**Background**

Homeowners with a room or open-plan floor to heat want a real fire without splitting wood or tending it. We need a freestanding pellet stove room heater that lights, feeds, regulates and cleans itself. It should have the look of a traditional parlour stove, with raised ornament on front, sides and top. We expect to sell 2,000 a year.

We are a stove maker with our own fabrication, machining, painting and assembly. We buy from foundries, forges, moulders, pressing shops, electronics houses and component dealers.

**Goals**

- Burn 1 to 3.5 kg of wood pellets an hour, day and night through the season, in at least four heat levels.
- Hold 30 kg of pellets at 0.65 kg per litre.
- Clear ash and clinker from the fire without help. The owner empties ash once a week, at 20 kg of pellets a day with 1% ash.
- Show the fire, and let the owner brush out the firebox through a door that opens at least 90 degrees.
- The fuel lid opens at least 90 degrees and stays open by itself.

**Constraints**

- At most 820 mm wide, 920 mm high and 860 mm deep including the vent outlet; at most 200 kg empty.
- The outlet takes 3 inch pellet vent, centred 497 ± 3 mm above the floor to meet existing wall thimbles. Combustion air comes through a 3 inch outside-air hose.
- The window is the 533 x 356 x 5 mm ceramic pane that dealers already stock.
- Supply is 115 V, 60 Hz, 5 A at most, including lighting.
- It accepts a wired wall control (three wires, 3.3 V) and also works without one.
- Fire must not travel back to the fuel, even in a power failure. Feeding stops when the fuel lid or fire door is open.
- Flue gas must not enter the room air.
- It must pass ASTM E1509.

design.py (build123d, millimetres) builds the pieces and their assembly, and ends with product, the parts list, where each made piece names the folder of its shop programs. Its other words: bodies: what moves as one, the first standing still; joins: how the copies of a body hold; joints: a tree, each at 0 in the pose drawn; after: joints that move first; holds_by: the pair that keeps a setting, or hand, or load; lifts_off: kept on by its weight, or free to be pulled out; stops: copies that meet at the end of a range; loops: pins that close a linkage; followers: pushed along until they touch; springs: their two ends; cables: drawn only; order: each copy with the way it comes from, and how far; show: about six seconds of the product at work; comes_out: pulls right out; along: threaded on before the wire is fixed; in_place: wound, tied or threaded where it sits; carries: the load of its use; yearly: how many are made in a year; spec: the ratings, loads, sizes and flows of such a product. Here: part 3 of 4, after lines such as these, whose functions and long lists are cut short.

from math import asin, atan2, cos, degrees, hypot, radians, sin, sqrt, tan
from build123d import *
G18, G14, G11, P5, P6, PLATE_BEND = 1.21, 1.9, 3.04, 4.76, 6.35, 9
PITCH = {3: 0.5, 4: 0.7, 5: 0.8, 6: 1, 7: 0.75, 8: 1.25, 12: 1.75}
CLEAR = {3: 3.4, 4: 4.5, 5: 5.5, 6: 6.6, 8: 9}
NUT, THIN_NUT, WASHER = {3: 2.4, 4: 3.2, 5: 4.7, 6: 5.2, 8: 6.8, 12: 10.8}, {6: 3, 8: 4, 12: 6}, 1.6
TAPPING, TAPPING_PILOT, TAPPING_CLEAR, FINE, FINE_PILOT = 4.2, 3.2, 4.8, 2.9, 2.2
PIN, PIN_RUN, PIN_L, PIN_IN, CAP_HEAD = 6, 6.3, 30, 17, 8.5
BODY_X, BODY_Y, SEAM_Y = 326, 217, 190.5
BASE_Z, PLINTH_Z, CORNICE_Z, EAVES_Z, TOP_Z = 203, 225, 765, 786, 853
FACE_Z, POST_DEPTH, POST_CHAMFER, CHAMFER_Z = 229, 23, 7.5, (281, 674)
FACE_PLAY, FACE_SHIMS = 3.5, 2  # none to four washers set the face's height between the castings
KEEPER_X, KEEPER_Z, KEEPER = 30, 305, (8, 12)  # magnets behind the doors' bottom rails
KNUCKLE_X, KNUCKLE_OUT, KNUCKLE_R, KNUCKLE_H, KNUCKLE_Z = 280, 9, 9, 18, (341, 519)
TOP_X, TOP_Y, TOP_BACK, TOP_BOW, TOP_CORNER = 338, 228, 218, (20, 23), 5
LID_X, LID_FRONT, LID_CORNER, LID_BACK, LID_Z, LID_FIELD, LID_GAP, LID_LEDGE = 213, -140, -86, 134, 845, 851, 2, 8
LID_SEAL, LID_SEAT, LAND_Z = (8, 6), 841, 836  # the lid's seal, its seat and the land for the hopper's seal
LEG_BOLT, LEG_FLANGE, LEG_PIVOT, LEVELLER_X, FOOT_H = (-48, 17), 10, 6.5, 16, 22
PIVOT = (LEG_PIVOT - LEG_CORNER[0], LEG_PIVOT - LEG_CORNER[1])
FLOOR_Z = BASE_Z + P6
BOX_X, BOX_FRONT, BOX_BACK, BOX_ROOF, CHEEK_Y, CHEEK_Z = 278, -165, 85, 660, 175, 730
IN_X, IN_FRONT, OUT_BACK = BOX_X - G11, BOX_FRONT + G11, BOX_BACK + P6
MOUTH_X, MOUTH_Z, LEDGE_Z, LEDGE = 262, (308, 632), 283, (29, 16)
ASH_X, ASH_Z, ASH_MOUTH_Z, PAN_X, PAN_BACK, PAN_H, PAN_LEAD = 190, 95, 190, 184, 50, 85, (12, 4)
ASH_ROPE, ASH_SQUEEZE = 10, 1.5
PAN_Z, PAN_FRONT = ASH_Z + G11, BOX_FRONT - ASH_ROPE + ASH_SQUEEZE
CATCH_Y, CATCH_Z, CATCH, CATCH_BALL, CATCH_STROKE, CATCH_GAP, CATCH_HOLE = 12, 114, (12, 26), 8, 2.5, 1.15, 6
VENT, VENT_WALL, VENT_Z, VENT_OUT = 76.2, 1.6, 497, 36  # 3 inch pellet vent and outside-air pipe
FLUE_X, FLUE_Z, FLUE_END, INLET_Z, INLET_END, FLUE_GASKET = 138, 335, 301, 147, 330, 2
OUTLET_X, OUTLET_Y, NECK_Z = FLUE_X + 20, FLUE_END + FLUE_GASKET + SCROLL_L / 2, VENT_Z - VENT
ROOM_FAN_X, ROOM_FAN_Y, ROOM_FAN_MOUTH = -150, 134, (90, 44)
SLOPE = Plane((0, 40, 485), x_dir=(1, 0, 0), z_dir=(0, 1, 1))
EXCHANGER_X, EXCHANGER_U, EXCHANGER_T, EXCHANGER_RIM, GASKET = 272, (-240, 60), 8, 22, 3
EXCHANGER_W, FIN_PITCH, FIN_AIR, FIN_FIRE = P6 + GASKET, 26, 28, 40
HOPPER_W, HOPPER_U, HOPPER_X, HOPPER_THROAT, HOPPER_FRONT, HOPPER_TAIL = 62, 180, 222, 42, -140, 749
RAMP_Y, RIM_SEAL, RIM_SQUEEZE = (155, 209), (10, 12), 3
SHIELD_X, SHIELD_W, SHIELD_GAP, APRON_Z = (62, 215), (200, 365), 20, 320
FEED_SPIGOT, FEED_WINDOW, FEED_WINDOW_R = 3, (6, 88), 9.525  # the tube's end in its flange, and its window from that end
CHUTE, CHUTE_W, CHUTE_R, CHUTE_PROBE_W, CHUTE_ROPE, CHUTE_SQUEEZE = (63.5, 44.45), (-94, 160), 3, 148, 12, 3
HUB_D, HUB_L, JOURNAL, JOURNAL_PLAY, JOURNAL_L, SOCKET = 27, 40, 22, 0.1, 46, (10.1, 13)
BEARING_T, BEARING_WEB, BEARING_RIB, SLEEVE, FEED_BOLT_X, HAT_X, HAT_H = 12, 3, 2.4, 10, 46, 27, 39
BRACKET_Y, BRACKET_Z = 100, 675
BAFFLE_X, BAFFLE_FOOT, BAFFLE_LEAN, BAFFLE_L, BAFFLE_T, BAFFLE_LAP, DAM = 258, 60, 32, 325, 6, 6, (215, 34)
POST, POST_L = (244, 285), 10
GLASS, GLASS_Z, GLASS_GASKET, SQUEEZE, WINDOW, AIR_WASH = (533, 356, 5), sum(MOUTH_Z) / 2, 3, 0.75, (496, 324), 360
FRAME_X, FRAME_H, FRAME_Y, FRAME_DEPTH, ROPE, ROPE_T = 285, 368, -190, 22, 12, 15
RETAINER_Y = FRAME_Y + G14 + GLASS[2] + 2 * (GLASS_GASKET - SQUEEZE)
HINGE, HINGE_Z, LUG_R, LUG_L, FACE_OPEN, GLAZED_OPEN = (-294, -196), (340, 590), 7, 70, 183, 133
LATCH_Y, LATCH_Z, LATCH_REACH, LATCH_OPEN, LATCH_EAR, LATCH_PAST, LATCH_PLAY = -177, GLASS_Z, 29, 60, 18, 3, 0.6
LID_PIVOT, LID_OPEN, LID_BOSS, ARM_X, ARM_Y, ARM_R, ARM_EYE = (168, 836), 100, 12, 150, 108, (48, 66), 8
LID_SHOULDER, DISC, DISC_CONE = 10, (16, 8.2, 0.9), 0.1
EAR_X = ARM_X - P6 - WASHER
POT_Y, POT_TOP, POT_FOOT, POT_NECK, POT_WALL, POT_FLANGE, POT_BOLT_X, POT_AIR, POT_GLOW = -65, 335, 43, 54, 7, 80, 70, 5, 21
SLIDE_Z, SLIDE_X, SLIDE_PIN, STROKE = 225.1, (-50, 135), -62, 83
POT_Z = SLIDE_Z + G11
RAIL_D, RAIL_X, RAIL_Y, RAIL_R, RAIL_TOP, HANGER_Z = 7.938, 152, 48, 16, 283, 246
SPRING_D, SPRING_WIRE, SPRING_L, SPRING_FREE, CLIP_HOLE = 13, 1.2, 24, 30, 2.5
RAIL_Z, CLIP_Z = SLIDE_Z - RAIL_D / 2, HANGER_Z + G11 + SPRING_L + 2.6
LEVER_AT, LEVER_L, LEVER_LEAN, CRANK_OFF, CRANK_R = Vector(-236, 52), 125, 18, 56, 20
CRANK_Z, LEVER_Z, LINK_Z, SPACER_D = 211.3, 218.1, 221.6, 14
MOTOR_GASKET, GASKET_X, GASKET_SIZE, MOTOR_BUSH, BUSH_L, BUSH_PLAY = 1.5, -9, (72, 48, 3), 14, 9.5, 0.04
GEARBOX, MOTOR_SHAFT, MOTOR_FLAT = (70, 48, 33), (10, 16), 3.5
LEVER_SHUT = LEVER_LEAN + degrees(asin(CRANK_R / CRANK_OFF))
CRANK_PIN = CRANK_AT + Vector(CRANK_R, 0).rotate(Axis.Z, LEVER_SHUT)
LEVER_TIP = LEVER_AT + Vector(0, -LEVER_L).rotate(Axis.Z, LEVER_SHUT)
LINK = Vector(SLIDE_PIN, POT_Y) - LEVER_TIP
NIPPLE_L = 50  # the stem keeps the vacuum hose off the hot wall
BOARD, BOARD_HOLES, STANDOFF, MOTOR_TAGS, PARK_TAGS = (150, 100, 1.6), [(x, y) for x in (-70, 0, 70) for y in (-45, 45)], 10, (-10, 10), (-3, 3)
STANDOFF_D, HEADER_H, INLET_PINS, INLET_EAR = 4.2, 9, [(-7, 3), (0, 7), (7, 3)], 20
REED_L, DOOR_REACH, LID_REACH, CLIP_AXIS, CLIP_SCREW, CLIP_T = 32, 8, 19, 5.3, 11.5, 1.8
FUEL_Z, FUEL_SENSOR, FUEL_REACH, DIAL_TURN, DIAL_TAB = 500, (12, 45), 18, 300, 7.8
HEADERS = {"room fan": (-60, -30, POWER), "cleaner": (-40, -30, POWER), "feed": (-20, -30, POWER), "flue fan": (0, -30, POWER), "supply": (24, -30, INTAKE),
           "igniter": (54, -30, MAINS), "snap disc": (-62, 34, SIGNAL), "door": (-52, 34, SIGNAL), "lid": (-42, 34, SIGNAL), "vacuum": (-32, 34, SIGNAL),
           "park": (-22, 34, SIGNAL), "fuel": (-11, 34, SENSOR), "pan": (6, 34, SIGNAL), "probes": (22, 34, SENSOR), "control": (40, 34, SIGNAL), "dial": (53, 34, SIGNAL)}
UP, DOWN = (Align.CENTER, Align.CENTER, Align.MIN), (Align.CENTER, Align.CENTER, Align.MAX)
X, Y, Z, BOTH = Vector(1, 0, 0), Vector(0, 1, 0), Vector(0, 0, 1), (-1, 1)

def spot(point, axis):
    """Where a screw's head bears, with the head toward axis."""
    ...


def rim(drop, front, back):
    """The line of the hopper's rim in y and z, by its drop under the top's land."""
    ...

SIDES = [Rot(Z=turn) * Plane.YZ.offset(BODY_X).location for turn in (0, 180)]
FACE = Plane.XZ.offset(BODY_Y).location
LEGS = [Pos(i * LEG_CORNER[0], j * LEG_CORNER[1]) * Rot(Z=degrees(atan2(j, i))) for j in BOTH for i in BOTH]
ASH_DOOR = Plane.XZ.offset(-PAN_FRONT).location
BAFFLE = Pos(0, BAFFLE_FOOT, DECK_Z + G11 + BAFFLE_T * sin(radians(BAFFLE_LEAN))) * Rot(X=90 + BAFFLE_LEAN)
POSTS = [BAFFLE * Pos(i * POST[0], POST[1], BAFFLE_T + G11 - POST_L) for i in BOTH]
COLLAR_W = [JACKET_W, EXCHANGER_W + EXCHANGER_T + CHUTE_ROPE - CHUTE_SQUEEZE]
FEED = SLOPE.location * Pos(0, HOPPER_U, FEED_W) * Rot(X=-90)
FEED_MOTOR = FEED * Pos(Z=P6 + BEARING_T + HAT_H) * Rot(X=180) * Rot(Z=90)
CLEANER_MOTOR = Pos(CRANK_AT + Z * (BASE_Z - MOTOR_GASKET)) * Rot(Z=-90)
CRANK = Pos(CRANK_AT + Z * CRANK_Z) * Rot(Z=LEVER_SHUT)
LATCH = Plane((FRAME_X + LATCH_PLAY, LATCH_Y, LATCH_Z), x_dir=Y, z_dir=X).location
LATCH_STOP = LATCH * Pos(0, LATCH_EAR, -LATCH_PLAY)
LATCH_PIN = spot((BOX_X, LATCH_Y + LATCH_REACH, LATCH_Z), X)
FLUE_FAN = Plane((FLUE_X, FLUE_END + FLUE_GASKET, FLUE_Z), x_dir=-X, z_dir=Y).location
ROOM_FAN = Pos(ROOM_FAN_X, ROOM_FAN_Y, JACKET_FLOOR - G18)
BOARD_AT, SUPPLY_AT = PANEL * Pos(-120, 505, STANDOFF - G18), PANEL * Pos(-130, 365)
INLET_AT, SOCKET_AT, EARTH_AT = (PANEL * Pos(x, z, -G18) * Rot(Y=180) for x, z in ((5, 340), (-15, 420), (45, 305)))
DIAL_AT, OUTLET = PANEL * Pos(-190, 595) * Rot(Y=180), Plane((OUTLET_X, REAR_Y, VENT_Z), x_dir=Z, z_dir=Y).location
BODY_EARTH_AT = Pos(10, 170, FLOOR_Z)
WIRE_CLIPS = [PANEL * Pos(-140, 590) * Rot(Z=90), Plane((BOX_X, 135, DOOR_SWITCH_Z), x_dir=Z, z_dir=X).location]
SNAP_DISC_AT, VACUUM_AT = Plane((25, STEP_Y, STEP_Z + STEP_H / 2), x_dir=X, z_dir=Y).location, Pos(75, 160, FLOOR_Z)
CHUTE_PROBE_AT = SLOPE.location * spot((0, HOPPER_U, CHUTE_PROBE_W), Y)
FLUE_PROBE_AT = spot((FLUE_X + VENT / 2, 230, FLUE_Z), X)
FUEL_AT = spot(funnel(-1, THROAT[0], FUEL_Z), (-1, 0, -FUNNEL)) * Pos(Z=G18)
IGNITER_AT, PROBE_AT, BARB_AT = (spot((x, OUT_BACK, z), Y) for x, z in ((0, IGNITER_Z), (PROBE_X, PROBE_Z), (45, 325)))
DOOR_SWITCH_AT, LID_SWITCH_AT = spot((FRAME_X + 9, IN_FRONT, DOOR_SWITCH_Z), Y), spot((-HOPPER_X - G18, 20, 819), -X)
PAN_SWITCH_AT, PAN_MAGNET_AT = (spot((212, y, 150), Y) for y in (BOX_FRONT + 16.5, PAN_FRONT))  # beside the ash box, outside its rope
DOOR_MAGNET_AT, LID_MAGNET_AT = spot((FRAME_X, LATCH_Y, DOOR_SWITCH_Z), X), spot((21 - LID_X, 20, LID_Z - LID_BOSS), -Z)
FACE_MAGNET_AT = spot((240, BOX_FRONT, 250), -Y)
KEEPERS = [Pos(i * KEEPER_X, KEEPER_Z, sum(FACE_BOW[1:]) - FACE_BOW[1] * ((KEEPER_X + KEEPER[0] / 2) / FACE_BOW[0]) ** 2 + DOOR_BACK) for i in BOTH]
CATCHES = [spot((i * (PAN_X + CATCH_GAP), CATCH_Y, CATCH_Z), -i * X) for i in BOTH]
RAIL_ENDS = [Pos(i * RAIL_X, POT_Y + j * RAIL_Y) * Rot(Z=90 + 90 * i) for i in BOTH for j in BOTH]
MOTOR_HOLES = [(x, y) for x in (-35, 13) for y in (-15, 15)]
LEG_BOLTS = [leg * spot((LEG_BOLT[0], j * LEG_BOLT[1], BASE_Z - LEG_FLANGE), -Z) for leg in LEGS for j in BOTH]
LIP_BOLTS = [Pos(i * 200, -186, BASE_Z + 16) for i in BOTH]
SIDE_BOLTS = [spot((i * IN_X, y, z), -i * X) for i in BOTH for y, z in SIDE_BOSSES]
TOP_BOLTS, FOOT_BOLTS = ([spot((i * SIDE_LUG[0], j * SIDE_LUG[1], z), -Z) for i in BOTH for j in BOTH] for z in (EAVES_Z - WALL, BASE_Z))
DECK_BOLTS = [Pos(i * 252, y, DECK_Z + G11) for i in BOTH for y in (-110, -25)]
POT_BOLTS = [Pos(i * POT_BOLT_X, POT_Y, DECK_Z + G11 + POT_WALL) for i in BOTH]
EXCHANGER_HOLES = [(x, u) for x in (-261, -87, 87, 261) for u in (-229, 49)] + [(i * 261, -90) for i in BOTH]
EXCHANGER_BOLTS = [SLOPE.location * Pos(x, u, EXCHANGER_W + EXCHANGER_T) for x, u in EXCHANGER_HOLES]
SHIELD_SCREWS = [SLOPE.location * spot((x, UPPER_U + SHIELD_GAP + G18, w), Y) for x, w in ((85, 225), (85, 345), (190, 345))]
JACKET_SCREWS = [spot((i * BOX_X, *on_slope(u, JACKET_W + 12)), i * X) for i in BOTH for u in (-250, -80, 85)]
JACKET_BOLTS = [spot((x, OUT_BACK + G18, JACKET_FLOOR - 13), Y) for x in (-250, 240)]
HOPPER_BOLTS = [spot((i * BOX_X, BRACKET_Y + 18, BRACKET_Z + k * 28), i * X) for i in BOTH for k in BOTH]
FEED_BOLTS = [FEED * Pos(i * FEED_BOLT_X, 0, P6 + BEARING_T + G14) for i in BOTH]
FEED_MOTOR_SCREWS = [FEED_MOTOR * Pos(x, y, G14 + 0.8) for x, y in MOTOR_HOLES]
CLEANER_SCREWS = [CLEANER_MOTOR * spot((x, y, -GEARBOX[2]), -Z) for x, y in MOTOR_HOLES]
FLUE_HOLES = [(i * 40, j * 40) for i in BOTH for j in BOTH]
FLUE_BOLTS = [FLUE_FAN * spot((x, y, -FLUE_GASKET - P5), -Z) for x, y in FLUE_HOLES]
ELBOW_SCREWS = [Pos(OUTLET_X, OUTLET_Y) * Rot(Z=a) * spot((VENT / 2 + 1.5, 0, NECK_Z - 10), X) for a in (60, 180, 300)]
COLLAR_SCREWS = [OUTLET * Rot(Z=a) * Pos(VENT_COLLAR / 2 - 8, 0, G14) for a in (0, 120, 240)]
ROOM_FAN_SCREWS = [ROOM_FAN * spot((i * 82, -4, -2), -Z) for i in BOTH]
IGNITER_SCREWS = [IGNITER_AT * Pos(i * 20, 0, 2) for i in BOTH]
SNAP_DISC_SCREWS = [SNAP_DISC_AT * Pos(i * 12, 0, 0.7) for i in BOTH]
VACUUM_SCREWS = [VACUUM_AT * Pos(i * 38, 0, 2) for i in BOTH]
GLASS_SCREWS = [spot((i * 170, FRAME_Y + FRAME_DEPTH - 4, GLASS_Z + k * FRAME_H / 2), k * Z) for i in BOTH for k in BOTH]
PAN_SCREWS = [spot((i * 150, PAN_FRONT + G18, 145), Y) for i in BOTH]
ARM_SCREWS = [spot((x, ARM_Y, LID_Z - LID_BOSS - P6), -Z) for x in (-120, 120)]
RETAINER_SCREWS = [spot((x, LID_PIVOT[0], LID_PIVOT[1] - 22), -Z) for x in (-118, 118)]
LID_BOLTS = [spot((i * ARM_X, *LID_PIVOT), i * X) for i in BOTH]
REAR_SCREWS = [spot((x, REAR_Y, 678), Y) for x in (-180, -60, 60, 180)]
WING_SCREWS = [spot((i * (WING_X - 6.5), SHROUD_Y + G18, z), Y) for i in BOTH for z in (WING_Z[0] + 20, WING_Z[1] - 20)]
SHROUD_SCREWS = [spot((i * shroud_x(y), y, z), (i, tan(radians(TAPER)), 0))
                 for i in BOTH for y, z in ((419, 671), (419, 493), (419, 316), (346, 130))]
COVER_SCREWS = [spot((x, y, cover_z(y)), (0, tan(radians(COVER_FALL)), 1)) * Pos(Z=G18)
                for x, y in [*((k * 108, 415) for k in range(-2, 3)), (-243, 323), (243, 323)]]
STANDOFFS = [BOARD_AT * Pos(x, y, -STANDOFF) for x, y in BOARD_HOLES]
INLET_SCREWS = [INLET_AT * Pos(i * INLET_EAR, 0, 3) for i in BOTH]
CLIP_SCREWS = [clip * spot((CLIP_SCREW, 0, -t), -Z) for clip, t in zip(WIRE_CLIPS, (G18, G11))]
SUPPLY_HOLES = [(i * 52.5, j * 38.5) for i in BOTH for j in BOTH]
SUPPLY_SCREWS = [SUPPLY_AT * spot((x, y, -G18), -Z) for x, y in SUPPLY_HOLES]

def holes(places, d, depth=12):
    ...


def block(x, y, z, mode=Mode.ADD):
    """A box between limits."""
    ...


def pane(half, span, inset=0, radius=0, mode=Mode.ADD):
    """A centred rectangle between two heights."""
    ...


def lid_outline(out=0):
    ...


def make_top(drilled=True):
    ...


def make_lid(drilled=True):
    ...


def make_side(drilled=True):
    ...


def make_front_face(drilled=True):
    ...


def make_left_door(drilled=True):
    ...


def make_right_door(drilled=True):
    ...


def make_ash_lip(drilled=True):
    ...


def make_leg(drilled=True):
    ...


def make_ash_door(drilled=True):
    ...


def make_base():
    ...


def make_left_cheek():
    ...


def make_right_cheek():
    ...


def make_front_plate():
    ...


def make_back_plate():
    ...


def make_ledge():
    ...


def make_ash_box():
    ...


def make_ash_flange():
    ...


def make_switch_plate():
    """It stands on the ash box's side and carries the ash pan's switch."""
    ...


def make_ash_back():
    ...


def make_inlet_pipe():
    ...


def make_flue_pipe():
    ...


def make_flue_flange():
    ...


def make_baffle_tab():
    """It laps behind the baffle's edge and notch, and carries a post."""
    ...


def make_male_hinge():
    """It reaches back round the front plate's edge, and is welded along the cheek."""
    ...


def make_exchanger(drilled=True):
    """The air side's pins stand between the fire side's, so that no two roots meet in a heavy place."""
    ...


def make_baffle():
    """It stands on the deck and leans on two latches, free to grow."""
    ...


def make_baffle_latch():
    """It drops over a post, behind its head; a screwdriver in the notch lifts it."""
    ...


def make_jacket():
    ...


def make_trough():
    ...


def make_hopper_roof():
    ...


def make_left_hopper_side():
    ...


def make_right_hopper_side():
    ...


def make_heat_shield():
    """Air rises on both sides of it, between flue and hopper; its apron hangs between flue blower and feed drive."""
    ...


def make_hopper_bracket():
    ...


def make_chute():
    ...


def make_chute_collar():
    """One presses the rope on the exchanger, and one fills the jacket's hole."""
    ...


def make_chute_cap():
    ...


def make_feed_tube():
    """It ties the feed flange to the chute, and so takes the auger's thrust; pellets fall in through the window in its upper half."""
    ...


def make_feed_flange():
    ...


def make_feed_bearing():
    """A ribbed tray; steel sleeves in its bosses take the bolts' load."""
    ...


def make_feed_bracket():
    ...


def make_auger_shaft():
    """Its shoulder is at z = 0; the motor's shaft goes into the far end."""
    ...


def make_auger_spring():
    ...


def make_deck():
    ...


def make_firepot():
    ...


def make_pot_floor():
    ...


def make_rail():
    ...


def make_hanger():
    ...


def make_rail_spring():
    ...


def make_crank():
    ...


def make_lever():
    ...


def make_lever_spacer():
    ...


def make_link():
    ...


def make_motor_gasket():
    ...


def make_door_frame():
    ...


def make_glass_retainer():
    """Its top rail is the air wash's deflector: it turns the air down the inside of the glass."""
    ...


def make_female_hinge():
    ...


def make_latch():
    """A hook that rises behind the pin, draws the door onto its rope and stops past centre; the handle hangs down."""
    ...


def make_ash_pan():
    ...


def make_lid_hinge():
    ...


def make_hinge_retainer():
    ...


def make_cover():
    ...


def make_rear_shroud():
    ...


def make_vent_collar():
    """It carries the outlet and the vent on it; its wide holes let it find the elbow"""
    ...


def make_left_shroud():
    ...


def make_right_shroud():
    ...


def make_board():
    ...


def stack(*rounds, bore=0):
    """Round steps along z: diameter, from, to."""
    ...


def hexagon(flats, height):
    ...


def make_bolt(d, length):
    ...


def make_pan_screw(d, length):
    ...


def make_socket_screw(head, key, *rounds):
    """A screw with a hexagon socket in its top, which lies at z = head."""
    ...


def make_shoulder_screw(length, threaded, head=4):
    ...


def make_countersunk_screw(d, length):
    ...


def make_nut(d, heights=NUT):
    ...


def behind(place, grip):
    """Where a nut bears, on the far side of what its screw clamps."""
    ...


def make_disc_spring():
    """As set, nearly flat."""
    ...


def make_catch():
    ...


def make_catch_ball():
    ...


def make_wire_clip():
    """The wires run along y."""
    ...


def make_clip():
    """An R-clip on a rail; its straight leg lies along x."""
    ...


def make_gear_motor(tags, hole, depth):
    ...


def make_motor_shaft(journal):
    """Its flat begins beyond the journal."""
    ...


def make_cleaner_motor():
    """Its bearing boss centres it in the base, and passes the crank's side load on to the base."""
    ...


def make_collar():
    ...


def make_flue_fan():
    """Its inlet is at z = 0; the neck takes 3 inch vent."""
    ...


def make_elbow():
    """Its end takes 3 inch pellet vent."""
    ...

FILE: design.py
def make_room_fan():
    """Its outlet flange is at z = 0."""
    (w, d), wheel = ROOM_FAN_MOUTH, Pos(0, 48, -98) * Rot(Y=90)
    with BuildPart() as fan:
        block((-90, 90), (-29, 29), (-2, 0))
        block((-w / 2 - 2, w / 2 + 2), (-d / 2 - 2, d / 2 + 2), (-98, 0))
        add(wheel * stack((148, -w / 2 - 2, w / 2 + 2), (70, -w / 2 - 14, 0)))
        block((-w / 2, w / 2), (-d / 2, d / 2), (-98, 0), Mode.SUBTRACT)
        add(wheel * stack((144, -w / 2, w / 2), (100, 0, w)), mode=Mode.SUBTRACT)
        holes([ROOM_FAN.inverse() * s for s in ROOM_FAN_SCREWS], TAPPING_CLEAR, 3)
        for j in BOTH:
            block((-w / 2 - 22, -w / 2 - 14), (48 + j * 6, 48 + j * 6.8), (-101, -95))
    return fan.part


def make_igniter():
    reach = OUT_BACK - POT_Y - POT_FOOT  # its nose lies in the pot's wall
    with BuildPart() as igniter:
        with BuildSketch():
            SlotOverall(54, 28)
        extrude(amount=2)
        add(stack((19, -reach, 0)))
        add(stack((17, -reach, -12)), mode=Mode.SUBTRACT)
        add(stack((10, 8 - reach, -12)))
        holes([spot((i * 9, 0, -24), X) for i in BOTH], 9, 3)
        holes([(i * 20, 0) for i in BOTH], CLEAR[5])
    return igniter.part


def make_fitting(d, inward, *rounds, bore=0):
    """A threaded sensor or nipple with a hexagon collar on z = 0."""
    with BuildPart() as fitting:
        add([hexagon(d + 3, 4), stack((d, -inward, 0), *rounds)])
        if bore:
            Hole(bore / 2)
    return fitting.part

def make_snap_disc():
    with BuildPart() as disc:
        with BuildSketch():
            SlotOverall(32, 18)
        extrude(amount=0.7)
        add(stack((15, 0, 11), (3, 11, 15)))
        for j in BOTH:
            block((-3.15, 3.15), (j * 5.6, j * 6.4), (11, 20))
        holes([SNAP_DISC_AT.inverse() * s for s in SNAP_DISC_SCREWS], CLEAR[3])
    return disc.part


def make_vacuum_switch():
    with BuildPart() as switch:
        with BuildSketch():
            SlotOverall(90, 20)
        extrude(amount=2)
        add(stack((58, 2, 28), (6, 28, 40)))
        for i in BOTH:
            block((i * 12, i * 12.8), (9, 15), (28, 36))
        holes([(i * 38, 0) for i in BOTH], CLEAR[4])
    return switch.part


def make_dial_pot():
    with BuildPart() as pot:
        add(stack((16.5, -8.5, 0), (7, 0, 7)))
        block((-7, 7), (-17.5, 0), (-3.8, -1.9))
        block((DIAL_TAB - 0.45, DIAL_TAB + 0.45), (-1.2, 1.2), (-0.5, 1.5))
        holes([(0, 0, 7)], 6.1, 8.5)
    return pot.part


def make_dial_knob():
    with BuildPart() as knob:
        add(stack((20, 5, 21)))
        add(stack((16, 5, 7.5), (6, 7.5, 18)), mode=Mode.SUBTRACT)
        block((-0.5, 0.5), (3, 10), (20.4, 21), Mode.SUBTRACT)
    return knob.part


def make_supply():
    with BuildPart() as supply:
        block((-64.5, 47.5), (-48.5, 48.5), (0, 30))
        block((47.5, 64.5), (-48.5, 48.5), (0, 2.5))
        holes(SUPPLY_HOLES, 3, 2.5)  # a screw may enter 2 at most
    return supply.part


def make_terminal_cover():
    """A clip-on hood with a slot for the wires."""
    with BuildPart() as cover:
        block((47.5, 69), (-48, 24), (2.5, 23))
        block((47.5, 67.8), (-46.8, 22.8), (2.5, 21.8), Mode.SUBTRACT)
        block((60, 69), (-44, 20), (11, 15), Mode.SUBTRACT)
    return cover.part


def make_inlet():
    """IEC 60320 C14, with its fuse drawer."""
    with BuildPart() as inlet:
        block((-15.5, 15.5), (-18, 18), (0, 3))
        block((-25, 25), (-5, 5), (0, 3))
        block((-13.55, 13.55), (-15.8, 15.8), (-24, 0))
        block((-12.3, 12.3), (-3.3, 13.3), (-13.5, 3), Mode.SUBTRACT)
        for x, y in INLET_PINS:
            block((x - 1, x + 1), (y - 2, y + 2), (-32, 0))
        with Locations(*[(i * INLET_EAR, 0, 3) for i in BOTH]):
            CounterSinkHole(CLEAR[3] / 2, 3.36, 4, 90)
    return inlet.part


def ring(plane, half, span, width, t, radius):
    """A rope or gasket round an opening."""
    with BuildPart() as seal:
        with BuildSketch(plane):
            pane(half, span, -width, radius + width)
            pane(half, span, 0, radius, Mode.SUBTRACT)
        extrude(amount=t)
    return seal.part

def make_glass():
    with BuildPart() as glass:
        Box(GLASS[0], GLASS[2], GLASS[1])
    return glass.part


def make_glass_gasket():
    """Its ends stop short along the top: the draught draws room air through that gap, over the glass's edge, to wash it."""
    with BuildPart() as channel:
        Box(*[size + 2 * GLASS_GASKET for size in (GLASS[0], GLASS[2], GLASS[1])])
        add(make_glass(), mode=Mode.SUBTRACT)
        Box(GLASS[0] - 20, 20, GLASS[1] - 20, mode=Mode.SUBTRACT)
        block((-AIR_WASH / 2, AIR_WASH / 2), (-10, 10), (0, GLASS[1]), Mode.SUBTRACT)
    return channel.part


def make_lid_seal():
    with BuildPart() as seal:
        with BuildSketch(Plane.XY.offset(LID_SEAT)):
            add(lid_outline(LID_SEAL[0] + 0.5 - LID_LEDGE))
            add(lid_outline(0.5 - LID_LEDGE), mode=Mode.SUBTRACT)
        extrude(amount=LID_SEAL[1])
    return seal.part


def make_hopper_seal():
    (width, t), x = RIM_SEAL, HOPPER_X + G18 / 2
    front = HOPPER_FRONT - width / 2
    with BuildPart() as seal:
        with BuildSketch(Plane.YZ):
            Polygon(*rim(t, front, TOP_BACK + 1), *rim(0, front, TOP_BACK + 1)[::-1], align=None)
        extrude(amount=x + width / 2, both=True)
        block((width / 2 - x, x - width / 2), (front + width, TOP_BACK + 1.5 - width), (0, TOP_Z), Mode.SUBTRACT)
    return seal.part


def make_exchanger_gasket():
    with BuildPart() as gasket:
        add(ring(Plane.XY, EXCHANGER_X - EXCHANGER_RIM, (EXCHANGER_U[0] + EXCHANGER_RIM, EXCHANGER_U[1] - EXCHANGER_RIM), EXCHANGER_RIM - 0.5, GASKET, 2))
        holes(EXCHANGER_HOLES, CLEAR[6])
    return gasket.part


def make_blower_gasket():
    with BuildPart() as gasket:
        with BuildSketch():
            RectangleRounded(102, 102, 10)
            Circle(VENT / 2 - VENT_WALL, mode=Mode.SUBTRACT)
        extrude(amount=-FLUE_GASKET)
        holes(FLUE_HOLES, CLEAR[5])
    return gasket.part


if __name__ == "__main__":
    side, leg, tab, bracket, hanger, rail = make_side(), make_leg(), make_baffle_tab(), make_hopper_bracket(), make_hanger(), make_rail()
    male, female, spring, clip = make_male_hinge(), make_female_hinge(), make_rail_spring(), make_clip()
    collar, baffle_latch, tapping, pin = make_chute_collar(), make_baffle_latch(), make_pan_screw(TAPPING, 9.5), stack((PIN, 0, PIN_L))
    nut, link_pin, washer = {d: make_nut(d) for d in NUT}, make_shoulder_screw(4, 9), stack((16, 0, WASHER), bore=8.4)
    earth_washer, earth_tag = stack((8, 0, 0.5), bore=4.3), stack((9, 0.5, 1.3), bore=4.3)
    switches = [(DOOR_SWITCH_AT, DOOR_REACH, G11), (LID_SWITCH_AT, LID_REACH, G18), (PAN_SWITCH_AT, DOOR_REACH, G11)]
    rod_magnet = stack((10, 0, 10), (3, -5, 0))
    feed_seat, glass_at = FEED * Pos(Z=P6), Pos(0, (FRAME_Y + G14 + RETAINER_Y) / 2, GLASS_Z)
    assembly = Compound(children=[
        make_base(),  # Base-1
        make_left_cheek(),  # Left cheek-1
        make_right_cheek(),  # Right cheek-1
        make_front_plate(),  # Front plate-1
        make_back_plate(),  # Back plate-1
        make_ledge(),  # Ledge-1
        make_ash_box(),  # Ash box-1
        make_ash_flange(),  # Ash flange-1
        make_ash_back(),  # Ash back-1
        make_switch_plate(),  # Switch plate-1
        spot((0, BOX_BACK, INLET_Z), Y) * make_inlet_pipe(),  # Inlet pipe-1
        spot((FLUE_X, BOX_BACK, FLUE_Z), Y) * make_flue_pipe(),  # Flue pipe-1
        FLUE_FAN * Pos(Z=-FLUE_GASKET) * make_flue_flange(),  # Flue flange-1
        *[BAFFLE * Pos(i * IN_X, 0, BAFFLE_T + G11 - POST_L - P6 / 2) * Rot(Y=90 + i * 90) * tab for i in BOTH],  # Baffle tab
        *[place * make_shoulder_screw(POST_L, 6) for place in POSTS],  # Baffle post
        *[Pos(*HINGE, z) * male for z in HINGE_Z],  # Male hinge
        *[Pos(*HINGE, z - P6) * stack((PIN, 0, 16)) for z in HINGE_Z],  # Door pin
        *[place * leg for place in LEGS],  # Leg
        *[place * make_bolt(8, 25) for place in LEG_BOLTS],  # Leg bolt
        *[behind(place, LEG_FLANGE + P6) * nut[8] for place in LEG_BOLTS],  # Leg nut
        *[place * Pos(LEVELLER_X, 0, 30.5) * make_socket_screw(0, 4, (8, -30, 0)) for place in LEGS],  # Levelling screw
        *[place * side for place in SIDES],  # Side
        *[place * make_bolt(8, 20) for place in SIDE_BOLTS],  # Side bolt
        *[place * make_bolt(8, 16) for place in FOOT_BOLTS],  # Foot bolt
        make_ash_lip(),  # Ash lip-1
        *[place * make_bolt(6, 16) for place in LIP_BOLTS],  # Lip bolt
        FACE * make_front_face(),  # Face-1
        *[Pos(*PIVOT, FACE_Z - k * WASHER) * stack((12, 0, WASHER), bore=6.4) for k in range(FACE_SHIMS, 0, -1)],  # Face washer
        *[Pos(*PIVOT, z) * pin for z in (FACE_Z + PIN_IN - PIN_L, EAVES_Z - PIN_IN)],  # Face pin
        FACE_MAGNET_AT * stack((25, 0, 8), (5, -8, 0)),  # Face magnet-1
        behind(FACE_MAGNET_AT, G11) * nut[5],  # Face magnet nut-1
        *[FACE * place * stack((KEEPER[0], -KEEPER[1], 0)) for place in KEEPERS],  # Keeper
        FACE * make_left_door(),  # Left door-1
        FACE * make_right_door(),  # Right door-1
        *[Pos(i * KNUCKLE_X, -BODY_Y - KNUCKLE_OUT, z + KNUCKLE_H - PIN_L) * pin for i in BOTH for z in KNUCKLE_Z],  # Knuckle pin
        make_top(),  # Top-1
        *[place * make_bolt(6, 20) for place in TOP_BOLTS],  # Top bolt
        make_hopper_seal(),  # Hopper seal-1
        make_lid_seal(),  # Lid seal-1
        make_lid(),  # Lid-1
        make_lid_hinge(),  # Lid hinge-1
        *[place * make_bolt(6, 16) for place in ARM_SCREWS],  # Arm bolt
        make_hinge_retainer(),  # Hinge retainer-1
        *[place * make_bolt(6, 16) for place in RETAINER_SCREWS],  # Retainer bolt
        *[place * Pos(Z=WASHER + DISC[2] + DISC_CONE - LID_SHOULDER) * make_shoulder_screw(LID_SHOULDER, 11, 5.5) for place in LID_BOLTS],  # Lid pivot
        *[place * Pos(Z=WASHER) * make_disc_spring() for place in LID_BOLTS],  # Disc spring
        *[place * Pos(Z=z) * washer for z in (EAR_X - ARM_X, 0) for place in LID_BOLTS],  # Friction washer
        *[behind(place, ARM_X - EAR_X + P6) * make_nut(6, THIN_NUT) for place in LID_BOLTS],  # Pivot nut
        LID_MAGNET_AT * rod_magnet,  # Lid magnet-1
        SLOPE.location * Pos(Z=P6) * make_exchanger_gasket(),  # Exchanger gasket-1
        SLOPE.location * Pos(Z=EXCHANGER_W) * make_exchanger(),  # Exchanger-1
        *[place * make_bolt(6, 16) for place in EXCHANGER_BOLTS],  # Exchanger bolt
        ring(SLOPE.offset(COLLAR_W[1] - CHUTE_ROPE), CHUTE[0] / 2, (-CHUTE[1] / 2, CHUTE[1] / 2), CHUTE_ROPE, CHUTE_ROPE, CHUTE_R),  # Chute rope-1
        BAFFLE * make_baffle(),  # Baffle-1
        *[place * Pos(Z=POST_L - G11) * baffle_latch for place in POSTS],  # Baffle latch
        make_jacket(),  # Jacket-1
        *[place * tapping for place in JACKET_SCREWS],  # Jacket screw
        *[place * make_bolt(5, 8) for place in JACKET_BOLTS],  # Jacket bolt
        make_trough(),  # Trough-1
        make_left_hopper_side(),  # Left hopper side-1
        make_right_hopper_side(),  # Right hopper side-1
        make_hopper_roof(),  # Hopper roof-1
        make_heat_shield(),  # Heat shield-1
        *[behind(place, G18) * stack((8, 0, SHIELD_GAP), bore=4.3) for place in SHIELD_SCREWS],  # Shield spacer
        *[place * make_pan_screw(TAPPING, 32) for place in SHIELD_SCREWS],  # Shield screw
        *[Pos(i * IN_X, BRACKET_Y, BRACKET_Z) * Rot(Y=90 - i * 90) * bracket for i in BOTH],  # Hopper bracket
        *[place * make_bolt(6, 12) for place in HOPPER_BOLTS],  # Hopper bolt
        *[behind(place, 2 * G11) * nut[6] for place in HOPPER_BOLTS],  # Hopper nut
        SLOPE.location * make_chute(),  # Chute-1
        SLOPE.location * Pos(Z=CHUTE_W[1]) * make_chute_cap(),  # Chute cap-1
        *[SLOPE.location * Pos(Z=w) * collar for w in COLLAR_W],  # Chute collar
        FEED * Pos(Z=FEED_SPIGOT) * Rot(X=180) * make_feed_tube(),  # Feed tube-1
        FEED * make_feed_flange(),  # Feed flange-1
        feed_seat * make_feed_bearing(),  # Feed bearing-1
        *[behind(place, G14) * stack((SLEEVE, 0, BEARING_T), bore=5.3) for place in FEED_BOLTS],  # Bearing sleeve
        feed_seat * Pos(Z=BEARING_T) * make_feed_bracket(),  # Feed bracket-1
        *[place * make_bolt(5, 20) for place in FEED_BOLTS],  # Feed bolt
        feed_seat * make_auger_shaft(),  # Auger shaft-1
        feed_seat * Pos(Z=-8) * Rot(X=180) * make_auger_spring(),  # Auger spring-1
        feed_seat * Pos(Z=BEARING_T + 0.3) * make_collar(),  # Set collar-1
        feed_seat * spot((0, (JOURNAL - JOURNAL_PLAY) / 2 + 8, BEARING_T + 6.3), Y) * make_socket_screw(0, 3, (6, -8, 0)),  # Collar screw-1

        feed_seat * spot((0, -MOTOR_FLAT - 8, JOURNAL_L - 6), -Y) * make_socket_screw(0, 3, (6, -8, 0)),  # Auger screw-1
        FEED_MOTOR * make_gear_motor(MOTOR_TAGS, 4, 6),  # Feed motor-1
        FEED_MOTOR * make_motor_shaft(3),  # Feed motor shaft-1
        *[place * make_pan_screw(4, 8) for place in FEED_MOTOR_SCREWS],  # Feed motor screw
        *[place * Pos(Z=-0.8) * stack((9, 0, 0.8), bore=4.3) for place in FEED_MOTOR_SCREWS],  # Feed motor washer
        make_deck(),  # Deck-1
        *[place * make_bolt(6, 10) for place in DECK_BOLTS],  # Deck bolt
        *[Pos(i * RAIL_X, POT_Y) * hanger for i in BOTH],  # Hanger
        Pos(0, POT_Y, POT_Z) * make_firepot(),  # Firepot-1
        *[place * make_bolt(6, 16) for place in POT_BOLTS],  # Pot bolt
        *[behind(place, POT_WALL + G11) * nut[6] for place in POT_BOLTS],  # Pot nut
        Pos(0, POT_Y, SLIDE_Z) * make_pot_floor(),  # Pot floor-1
        Pos(SLIDE_PIN, POT_Y, POT_Z) * nut[6],  # Floor nut-1
        *[Pos(0, POT_Y + j * RAIL_Y) * rail for j in BOTH],  # Rail
        *[place * Pos(Z=HANGER_Z + G11) * spring for place in RAIL_ENDS],  # Rail spring
        *[place * Pos(Z=HANGER_Z + G11 + SPRING_L) * washer for place in RAIL_ENDS],  # Rail washer
        *[place * Pos(Z=CLIP_Z) * clip for place in RAIL_ENDS],  # Rail clip
        CLEANER_MOTOR * make_motor_gasket(),  # Motor gasket-1
        CLEANER_MOTOR * make_cleaner_motor(),  # Cleaner motor-1
        Pos(CLEANER_MOTOR.position) * Rot(Z=LEVER_SHUT + 180) * make_motor_shaft(BUSH_L),  # Cleaner motor shaft-1
        *[place * make_socket_screw(4, 3, (7, 0, 4), (4, -40, 0)) for place in CLEANER_SCREWS],  # Cleaner screw
        CRANK * make_crank(),  # Crank-1
        CRANK * spot((-MOTOR_FLAT - 8, 0, P6 / 2), -X) * make_socket_screw(0, 1.5, (3, -8, 0)),  # Crank screw-1
        Pos(CRANK_PIN + Z * (CRANK_Z + P6)) * make_shoulder_screw(4, 6),  # Crank pin-1
        Pos(LEVER_AT + Z * FLOOR_Z) * make_lever_spacer(),  # Lever spacer-1
        Pos(LEVER_AT + Z * FLOOR_Z) * make_shoulder_screw(12, 6),  # Lever pivot-1
        Pos(LEVER_AT + Z * LEVER_Z) * Rot(Z=LEVER_SHUT - 90) * make_lever(),  # Lever-1
        Pos(LEVER_TIP + Z * LINK_Z) * Rot(Z=degrees(atan2(LINK.Y, LINK.X))) * make_link(),  # Link-1
        Pos(LEVER_TIP + Z * (LEVER_Z + G11)) * link_pin,  # Link pin-1
        spot((SLIDE_PIN, POT_Y, SLIDE_Z), -Z) * link_pin,  # Link pin-2

        spot(LEVER_TIP + Z * LEVER_Z, -Z) * nut[6],  # Link nut-1
        ring(Plane.XZ.offset(-BOX_FRONT), MOUTH_X, MOUTH_Z, ROPE, ROPE_T, 10),  # Door rope-1
        make_door_frame(),  # Door frame-1
        *[Pos(*HINGE, z) * female for z in HINGE_Z],  # Female hinge
        glass_at * make_glass(),  # Glass-1
        glass_at * make_glass_gasket(),  # Glass gasket-1
        make_glass_retainer(),  # Glass retainer-1
        *[place * tapping for place in GLASS_SCREWS],  # Glass screw
        DOOR_MAGNET_AT * rod_magnet,  # Door magnet-1
        behind(DOOR_MAGNET_AT, G14) * nut[3],  # Door magnet nut-1
        LATCH * make_latch(),  # Latch-1
        LATCH * Pos(Z=-LATCH_PLAY) * make_shoulder_screw(6, 9),  # Latch pivot-1
        behind(LATCH, LATCH_PLAY + G14) * nut[6],  # Latch nut-1
        LATCH_STOP * make_socket_screw(5, 4, (CAP_HEAD, 0, 5), (5, -8, 0)),  # Latch stop-1
        behind(LATCH_STOP, G14) * nut[5],  # Stop nut-1
        LATCH_PIN * make_shoulder_screw(16, 11, 5.5),  # Latch pin-1
        behind(LATCH_PIN, G11) * nut[6],  # Cheek nut-1
        ring(Plane.XZ.offset(-BOX_FRONT), ASH_X - 2, (PAN_Z - 1, ASH_MOUTH_Z), 8, ASH_ROPE, 3),  # Ash rope-1
        make_ash_pan(),  # Ash pan-1
        ASH_DOOR * make_ash_door(),  # Ash door-1
        PAN_MAGNET_AT * rod_magnet,  # Pan magnet-1
        *[place * make_pan_screw(5, 10) for place in PAN_SCREWS],  # Pan screw
        *[place * make_catch() for place in CATCHES],  # Catch
        *[place * make_catch_ball() for place in CATCHES],  # Catch ball
        *[behind(place, ASH_X - PAN_X - CATCH_GAP) * nut[CATCH[0]] for place in CATCHES],  # Catch nut
        *[behind(place, ASH_X - PAN_X - CATCH_GAP + NUT[CATCH[0]]) * make_nut(CATCH[0], THIN_NUT) for place in CATCHES],  # Catch lock nut
        FLUE_FAN * make_blower_gasket(),  # Blower gasket-1
        FLUE_FAN * make_flue_fan(),  # Combustion blower-1
        *[place * make_bolt(5, 12) for place in FLUE_BOLTS],  # Flue bolt
        Pos(X=OUTLET_X) * make_elbow(),  # Elbow-1
        *[place * tapping for place in ELBOW_SCREWS],  # Elbow screw
        ROOM_FAN * make_room_fan(),  # Convection blower-1
        *[place * tapping for place in ROOM_FAN_SCREWS],  # Blower screw
        IGNITER_AT * make_igniter(),  # Igniter-1
        IGNITER_AT * stack((14, 2, 16)),  # Igniter insulator-1
        *[place * make_pan_screw(5, 8) for place in IGNITER_SCREWS],  # Igniter screw
        PROBE_AT * make_fitting(6, 8, (4.5, POT_Y + 30 - OUT_BACK, -8), (6, 4, 14)),  # Thermocouple-1
        CHUTE_PROBE_AT * nut[6],  # Probe nut-1
        CHUTE_PROBE_AT * Pos(Z=NUT[6]) * make_fitting(6, 8, (4.5, -HOPPER_U - NUT[6], -8), (6, 4, 14)),  # Chute thermocouple-1
        FLUE_PROBE_AT * nut[6],  # Probe nut-2
        FLUE_PROBE_AT * Pos(Z=NUT[6]) * make_fitting(6, 8, (4.5, -28, -8), (6, 4, 14)),  # Flue thermocouple-1
        FUEL_AT * Pos(Z=-FUEL_REACH) * stack((FUEL_SENSOR[0], 0, FUEL_SENSOR[1])),  # Fuel sensor-1
        *[seat * make_nut(FUEL_SENSOR[0], THIN_NUT) for seat in (FUEL_AT, behind(FUEL_AT, G18))],  # Sensor nut
        BARB_AT * make_fitting(5, 5, (5, 4, NIPPLE_L), bore=2.5),  # Hose nipple-1
        VACUUM_AT * make_vacuum_switch(),  # Vacuum switch-1
        *[place * make_pan_screw(4, 8) for place in VACUUM_SCREWS],  # Vacuum screw
        SNAP_DISC_AT * make_snap_disc(),  # Snap disc-1
        *[place * make_pan_screw(FINE, 6.5) for place in SNAP_DISC_SCREWS],  # Snap disc screw
        *[place * Pos(Z=-reach) * stack((8, 0, REED_L)) for place, reach, _ in switches],  # Magnetic switch
        *[seat * make_nut(8, THIN_NUT) for place, _, t in switches for seat in (place, behind(place, t))],  # Switch nut
        make_rear_shroud(),  # Rear shroud-1
        *[place * tapping for place in REAR_SCREWS],  # Rear screw
        OUTLET * make_vent_collar(),  # Vent collar-1
        *[place * tapping for place in COLLAR_SCREWS],  # Vent screw
        DIAL_AT * make_dial_pot(),  # Dial pot-1
        DIAL_AT * stack((6, -1.4, 15)),  # Dial shaft-1
        DIAL_AT * Pos(Z=G18) * (hexagon(10, 2.5) - stack((7, 0, 3))),  # Dial nut-1
        DIAL_AT * Rot(Z=DIAL_TURN / 2) * make_dial_knob(),  # Dial knob-1
        *[place * stack((STANDOFF_D, 0, STANDOFF), bore=3) for place in STANDOFFS],  # Standoff
        BOARD_AT * make_board(),  # Control board-1
        *[place * Pos(Z=STANDOFF + BOARD[2]) * make_pan_screw(3, 6) for place in STANDOFFS],  # Board screw
        SUPPLY_AT * make_supply(),  # Power supply-1
        SUPPLY_AT * Pos(55, -12, 2.5) * Box(15, 68, 14.5, align=UP),  # Supply terminals-1
        SUPPLY_AT * make_terminal_cover(),  # Terminal cover-1
        *[place * make_pan_screw(3, 3) for place in SUPPLY_SCREWS],  # Supply screw
        INLET_AT * make_inlet(),  # Mains inlet-1
        *[place * make_countersunk_screw(3, 8) for place in INLET_SCREWS],  # Inlet screw
        *[behind(place, 3 + G18) * nut[3] for place in INLET_SCREWS],  # Inlet nut
        SOCKET_AT * stack((16, 0, 3), (12, -16, 0), (13, -4, -G18 - 0.1)),  # Control socket-1
        *[place * make_pan_screw(4, 8) for place in (EARTH_AT, BODY_EARTH_AT * Pos(Z=1.3))],  # Earth screw
        *[place * earth_washer for place in (behind(EARTH_AT, G18), BODY_EARTH_AT)],  # Earth washer
        *[place * earth_tag for place in (behind(EARTH_AT, G18), BODY_EARTH_AT)],  # Earth terminal
        behind(EARTH_AT, G18 + 1.3) * nut[4],  # Earth nut-1
        *[place * make_wire_clip() for place in WIRE_CLIPS],  # Wire clip
        *[place * make_pan_screw(5, 10) for place in CLIP_SCREWS],  # Clip screw
        *[place * Pos(CLIP_SCREW, 0, CLIP_T) * nut[5] for place in WIRE_CLIPS],  # Clip nut
        make_left_shroud(),  # Left shroud-1
        make_right_shroud(),  # Right shroud-1
        *[place * tapping for place in SHROUD_SCREWS],  # Shroud screw
        *[place * make_pan_screw(4, 8) for place in WING_SCREWS],  # Wing screw
        make_cover(),  # Hopper cover-1
        *[place * tapping for place in COVER_SCREWS],  # Cover screw
    ])


def copies(name, count):
    return [f"{name}-{k}" for k in range(1, count + 1)]


def made(material, finish, *names):
    return {name: {"folder": name.lower().replace(" ", "_"), "material": material, "finish": finish} for name in names}


def standard(size, *names):
    return {name: {"bought": size} for name in names}


def unit(name, bought, material, finish, grams, *threads):
    return {name: {"bought": bought, "material": material, "finish": finish, "grams": grams, "threads": list(threads)}}


def thread(male, d, start, end, x=0, y=0):
    return {"male": male, "d": d, "pitch": PITCH[d], "from": [x, y, start], "to": [x, y, end]}


def put(names, *path):
    """One step; the path leads from the place outward."""
    return {"put": [n if n[0] == "@" or n[-1].isdigit() else n + "-1" for n in ([names] if isinstance(names, str) else names)],
            "path": [list(move) for move in path or [Z * 400]]}


def screw_in(name, places, length, *then):
    """Screws, each along its own axis."""
    return [put(copy, Plane(place).z_dir * length, *then) for copy, place in zip(copies(name, len(places)), places)]


def group(name, *steps):
    return {"group": name, "steps": list(steps)}


def welds(*seams):
    return [[a if a[-1].isdigit() else a + "-1", b if b[-1].isdigit() else b + "-1", "weld"] for a, *others in seams for b in others]


def wire(*points, d=2, finish="black rubber"):
    points = [Vector(p) for p in points]
    ways = [(b - a).normalized() for a, b in zip(points[:1] + points, points[1:] + points[-1:])]
    return {"d": d, "finish": finish, "through": [["frame", list(p), list(way)] for p, way in zip(points, ways)]}


def tag(place, point, way):
    """A terminal, and a point a little off it from which its wire comes."""
    return [(place * Pos(Vector(point) + way * gap)).position for gap in (0, 12)]


def pole(header, k):
    x, y, pitch = HEADERS[header]
    return tag(BOARD_AT, (x + k * pitch, y, BOARD[2] + HEADER_H), Z)


def leads(header, place, tags, way, *route, first=0):
    """A wire from each pole of a header to its terminal."""
    return [wire(*pole(header, first + k), *[Vector(p) + Vector(1.5, 1.5, -1.5) * k for p in route], *tag(place, point, way)[::-1],
                 finish=("red rubber", "black rubber", "white rubber")[k]) for k, point in enumerate(tags)]


def link(start, end, finish, *route):
    return wire(*start, *route, *end[::-1], d=2.4, finish=finish + " rubber")


IRON, PAINT, BARE = "cast iron", "#6a6d72 paint", "steel"
U, W = SLOPE.y_dir, SLOPE.z_dir
OUT = -Y * 500
MOTOR_THREADS = [thread(False, 4, 0, -6, x, y) for x, y in MOTOR_HOLES]
SUPPRESSED = "suppressed: a choke in each lead, 4.7 nF from each brush to the can"
FEED_UNIT = f"DC auger gear motor 12 V 14 W, 4 rpm, 10 N m, D shaft 10, {SUPPRESSED}"  # about 20 g a turn, so up to 4.8 kg an hour
CLEANER_UNIT = f"DC gear motor 12 V 4 W, 0.5 rpm, 8 N m, D shaft 10, boss 14, with park switch, {SUPPRESSED}"  # a cycle takes 120 seconds
PROBE_UNIT = "thermocouple type K, insulated junction, sheath 4.5, 1100 C, M6, with glass-braided type K leads"
MAGNET_UNIT = "SmCo rod magnet 10 x 10, poles at its ends, in a non-magnetic case, M3 stud, 250 C"

DIAL_UNIT = "panel potentiometer 10k linear, M7 bush, knurled 6 mm shaft"  # the wall control is a product of its own; without it this dial works the stove
CATCH_UNIT = "ball plunger M12 x 26, socket, steel, 30 to 55 N"
IGNITER_UNIT = "pellet igniter 115 V 300 W, in its air tube"
SUPPLY_UNIT = "switching power supply in a case, 115 V in, 12 V 100 W out"
LIVE, EARTH, NEUTRAL = (tag(INLET_AT, (x, y, -32), -Z) for x, y in INLET_PINS)
SUPPLY = [tag(SUPPLY_AT, (60, 9.5 * k - 40.5, 13), X) for k in (0, 1, 2, 3, 5)]  # live, neutral, earth, minus, plus
STUD, BODY_STUD = tag(EARTH_AT, (4, 0, -G18 - 0.9), X - Z), tag(BODY_EARTH_AT, (0, 4, 0.9), Y + Z)
GLOW = [tag(IGNITER_AT, (i * 3, 0, 10), Z) for i in BOTH]
CLIPPED = [[(clip * Pos(0, -way, CLIP_AXIS)).position for way in (-10, 10)] for clip in WIRE_CLIPS]
TRUNK = [(-75, 372, 465), (-70, 320, 380)]

product = {
    "name": "Cast-iron pellet stove",
    "yearly": 2000,
    "pieces": {
        **made(IRON, PAINT, "Top", "Lid", "Side", "Face", "Left door", "Right door", "Ash lip", "Leg", "Ash door"),
        **made(IRON, IRON, "Exchanger", "Baffle"),
        **made("ductile iron", IRON, "Firepot"),
        **made("mild steel S235", PAINT, "Base", "Left cheek", "Right cheek", "Front plate", "Back plate", "Ledge", "Ash box", "Ash flange", "Ash back",
               "Inlet pipe", "Flue pipe", "Flue flange", "Baffle tab", "Male hinge", "Female hinge", "Door frame", "Deck", "Hanger", "Latch", "Switch plate"),
        **made("mild steel S235", PAINT, "Hopper bracket", "Chute", "Chute cap", "Chute collar", "Feed tube", "Feed flange", "Vent collar"),
        **made("mild steel S235", "zinc steel", "Feed bracket", "Crank", "Lever", "Lid hinge", "Hinge retainer"),
        **made("structural steel S355", BARE, "Auger shaft"),
        **made("alloy steel 42CrMo4", BARE, "Auger spring"),  # welded to its shaft with preheat, then hardened with it to spring temper
        **made("brass C360", "brass", "Lever spacer"),
        **made("steel DC01", PAINT, "Trough", "Left hopper side", "Right hopper side", "Hopper roof", "Glass retainer", "Ash pan", "Rear shroud", "Left shroud",
               "Right shroud", "Hopper cover"),
        **made("galvanised steel DX51D", "zinc steel", "Jacket", "Heat shield"),
        **made("stainless steel 304", "stainless steel", "Pot floor", "Rail", "Rail spring", "Link", "Baffle latch"),
        **made("PA6", "white plastic", "Feed bearing"),
        **made("silicone", "red rubber", "Motor gasket"),
        **made("FR4", "green plastic", "Control board"),
        **standard("ISO4017 M8x16", "Foot bolt"), **standard("ISO4017 M8x20", "Side bolt"), **standard("ISO4017 M8x25", "Leg bolt"),
        **standard("ISO4017 M6x10", "Deck bolt"), **standard("ISO4017 M6x12", "Hopper bolt"), **standard("ISO4017 M6x20", "Top bolt"),
        **standard("ISO4017 M6x16", "Lip bolt", "Retainer bolt", "Exchanger bolt", "Arm bolt", "Pot bolt"),
        **standard("ISO4017 M5x8", "Jacket bolt"), **standard("ISO4017 M5x12", "Flue bolt"), **standard("ISO4017 M5x20", "Feed bolt"),
        **standard("ISO7045 M3x3", "Supply screw"), **standard("ISO7045 M3x6", "Board screw"),
        **standard("ISO7045 M4x8", "Feed motor screw", "Vacuum screw", "Earth screw", "Wing screw"),
        **standard("ISO7045 M5x8", "Igniter screw"), **standard("ISO7045 M5x10", "Pan screw", "Clip screw"),
        **standard("ISO4762 M5x8", "Latch stop"), **standard("ISO10642 M3x8", "Inlet screw"), **standard("TAPPING 2.9x6.5", "Snap disc screw"),
        **standard("ISO4762 M4x40", "Cleaner screw"), **standard("ISO4026 M8x30", "Levelling screw"), **standard("ISO4026 M6x8", "Collar screw", "Auger screw"),
        **standard("TAPPING 4.2x32", "Shield screw"), **standard("ISO4035 M12x1", "Sensor nut"), **standard("ISO4026 M3x8", "Crank screw"),
        **standard("TAPPING 4.2x9.5", "Jacket screw", "Glass screw", "Elbow screw", "Blower screw", "Rear screw", "Shroud screw", "Cover screw", "Vent screw"),
        **standard("ISO7089 M4", "Feed motor washer"), **standard("ISO7089 M6", "Face washer"), **standard("ISO7089 M8", "Rail washer"),
        **standard("ISO4032 M3", "Inlet nut", "Door magnet nut"), **standard("ISO4032 M4", "Earth nut"),
        **standard("ISO4032 M5", "Face magnet nut", "Stop nut", "Clip nut"), **standard("ISO4032 M6", "Latch nut", "Hopper nut", "Link nut"),
        **standard("ISO4032 M8", "Leg nut"), **standard("ISO4035 M12", "Catch lock nut"),
        **standard("ISO4035 M6", "Pivot nut"), **standard("STANDOFF M3x10", "Standoff"),
        **unit("Floor nut", "weld nut M6, stainless", "stainless steel 304", "stainless steel", 2.4, thread(False, 6, 0, NUT[6])),
        **unit("Cheek nut", "weld nut M6", "mild steel", BARE, 2.4, thread(False, 6, 0, NUT[6])),
        **unit("Pot nut", "weld nut M6", "mild steel", BARE, 2.4, thread(False, 6, 0, NUT[6])),
        **unit("Probe nut", "weld nut M6", "mild steel", BARE, 2.4, thread(False, 6, 0, NUT[6])),
        **unit("Baffle post", "low-head shoulder screw 8 x 10, M6 x 6, stainless", "stainless steel", "stainless steel", 9, thread(True, 6, 0, -6)),
        **unit("Shield spacer", "stainless round spacer 4.3 x 8 x 20", "stainless steel", "stainless steel", 5.6),
        **unit("Bearing sleeve", "steel round spacer 5.3 x 10 x 12", "steel", "zinc steel", 5.3),
        **unit("Catch nut", "weld nut M12", "mild steel", BARE, 15, thread(False, CATCH[0], 0, NUT[CATCH[0]])),
        **unit("Friction washer", "brass washer 8.4 x 16 x 1.6", "brass", "brass", 2),
        **unit("Disc spring", "disc spring DIN 2093 A, 16 x 8.2 x 0.9, 1010 N", "spring steel", "blackened steel", 1.05),
        **unit("Door pin", "grooved pin 6 x 16, half length grooved", "steel", BARE, 4),
        **unit("Face pin", "grooved pin 6 x 30, half length grooved", "steel", BARE, 7),
        **unit("Knuckle pin", "grooved pin 6 x 30, half length grooved", "steel", BARE, 7),
        **unit("Crank pin", "low-head shoulder screw 8 x 4, M6 x 6", "steel", BARE, 7, thread(True, 6, 0, -6)),
        **unit("Link pin", "low-head shoulder screw 8 x 4, M6 x 9", "steel", BARE, 7, thread(True, 6, 0, -9)),
        **unit("Latch pivot", "low-head shoulder screw 8 x 6, M6 x 9", "steel", BARE, 8, thread(True, 6, 0, -9)),
        **unit("Lever pivot", "low-head shoulder screw 8 x 12, M6 x 6", "steel", BARE, 10, thread(True, 6, 0, -6)),
        **unit("Lid pivot", "shoulder screw 8 x 10, M6, ISO 7379, 12.9", "alloy steel 12.9", "blackened steel", 11, thread(True, 6, 0, -11)),
        **unit("Latch pin", "shoulder screw 8 x 16, M6, ISO 7379, 12.9", "alloy steel 12.9", "blackened steel", 13.5, thread(True, 6, 0, -11)),

        **unit("Set collar", "set collar 22 x 36 x 12", "steel", "zinc steel", 58,
               {"male": False, "d": 6, "pitch": 1, "from": [0, 11, 6], "to": [0, 18, 6]}),
        **unit("Rail clip", "R-clip 1.6 mm, for 6 to 8 mm pin", "stainless steel", "stainless steel", 1),
        **unit("Catch", CATCH_UNIT, "mild steel", "blackened steel", 17.5, thread(True, CATCH[0], -CATCH[1], 0)),
        **unit("Catch ball", CATCH_UNIT, "hardened steel", "hardened steel", 2.1),
        **unit("Keeper", "threaded pot magnet M8 x 12, SmCo, 8 N", "steel", "nickel", 4.5, thread(True, KEEPER[0], -KEEPER[1], 0)),
        **unit("Face magnet", "AlNiCo pot magnet 25 x 8, M5 stud, 40 N", "steel", "nickel", 28, thread(True, 5, 0, -8)),
        # The reeds' magnets have no iron pot, and their nuts are brass, so that the field reaches the reeds
        **unit("Lid magnet", MAGNET_UNIT, "stainless steel", "stainless steel", 6.5, thread(True, 3, 0, -5)),
        **unit("Door magnet", MAGNET_UNIT, "stainless steel", "stainless steel", 6.5, thread(True, 3, 0, -5)),
        **unit("Pan magnet", MAGNET_UNIT, "stainless steel", "stainless steel", 6.5, thread(True, 3, 0, -5)),
        **unit("Switch nut", "brass thin nut M8, 13 across flats", "brass", "brass", 3.3, thread(False, 8, 0, THIN_NUT[8])),
        **unit("Glass", "ceramic glass 533 x 356 x 5", "glass", "clear", 2450),
        **unit("Glass gasket", "glass-fibre channel gasket 3 x 32, self-adhesive", "glass fibre felt", "black fabric", 75),
        **unit("Door rope", "glass-fibre stove rope 15 mm, soft", "glass fibre felt", "grey fabric", 140),
        **unit("Ash rope", "glass-fibre stove rope 10 mm, soft", "glass fibre felt", "grey fabric", 40),
        **unit("Chute rope", "glass-fibre stove rope 12 mm, soft", "glass fibre felt", "grey fabric", 15),
        # The two cool seals are of the closed-cell grade, ASTM D1056 type 2, with a skin all round
        **unit("Hopper seal", "silicone sponge strip 10 x 12, soft, 200 C", "silicone foam", "black rubber", 55),
        **unit("Lid seal", "hollow silicone sponge strip 8 x 6, 30 N a metre, 200 C", "silicone foam", "black rubber", 14),
        **unit("Exchanger gasket", "ceramic-fibre gasket tape 22 x 4", "ceramic fibre felt", "white fabric", 30),
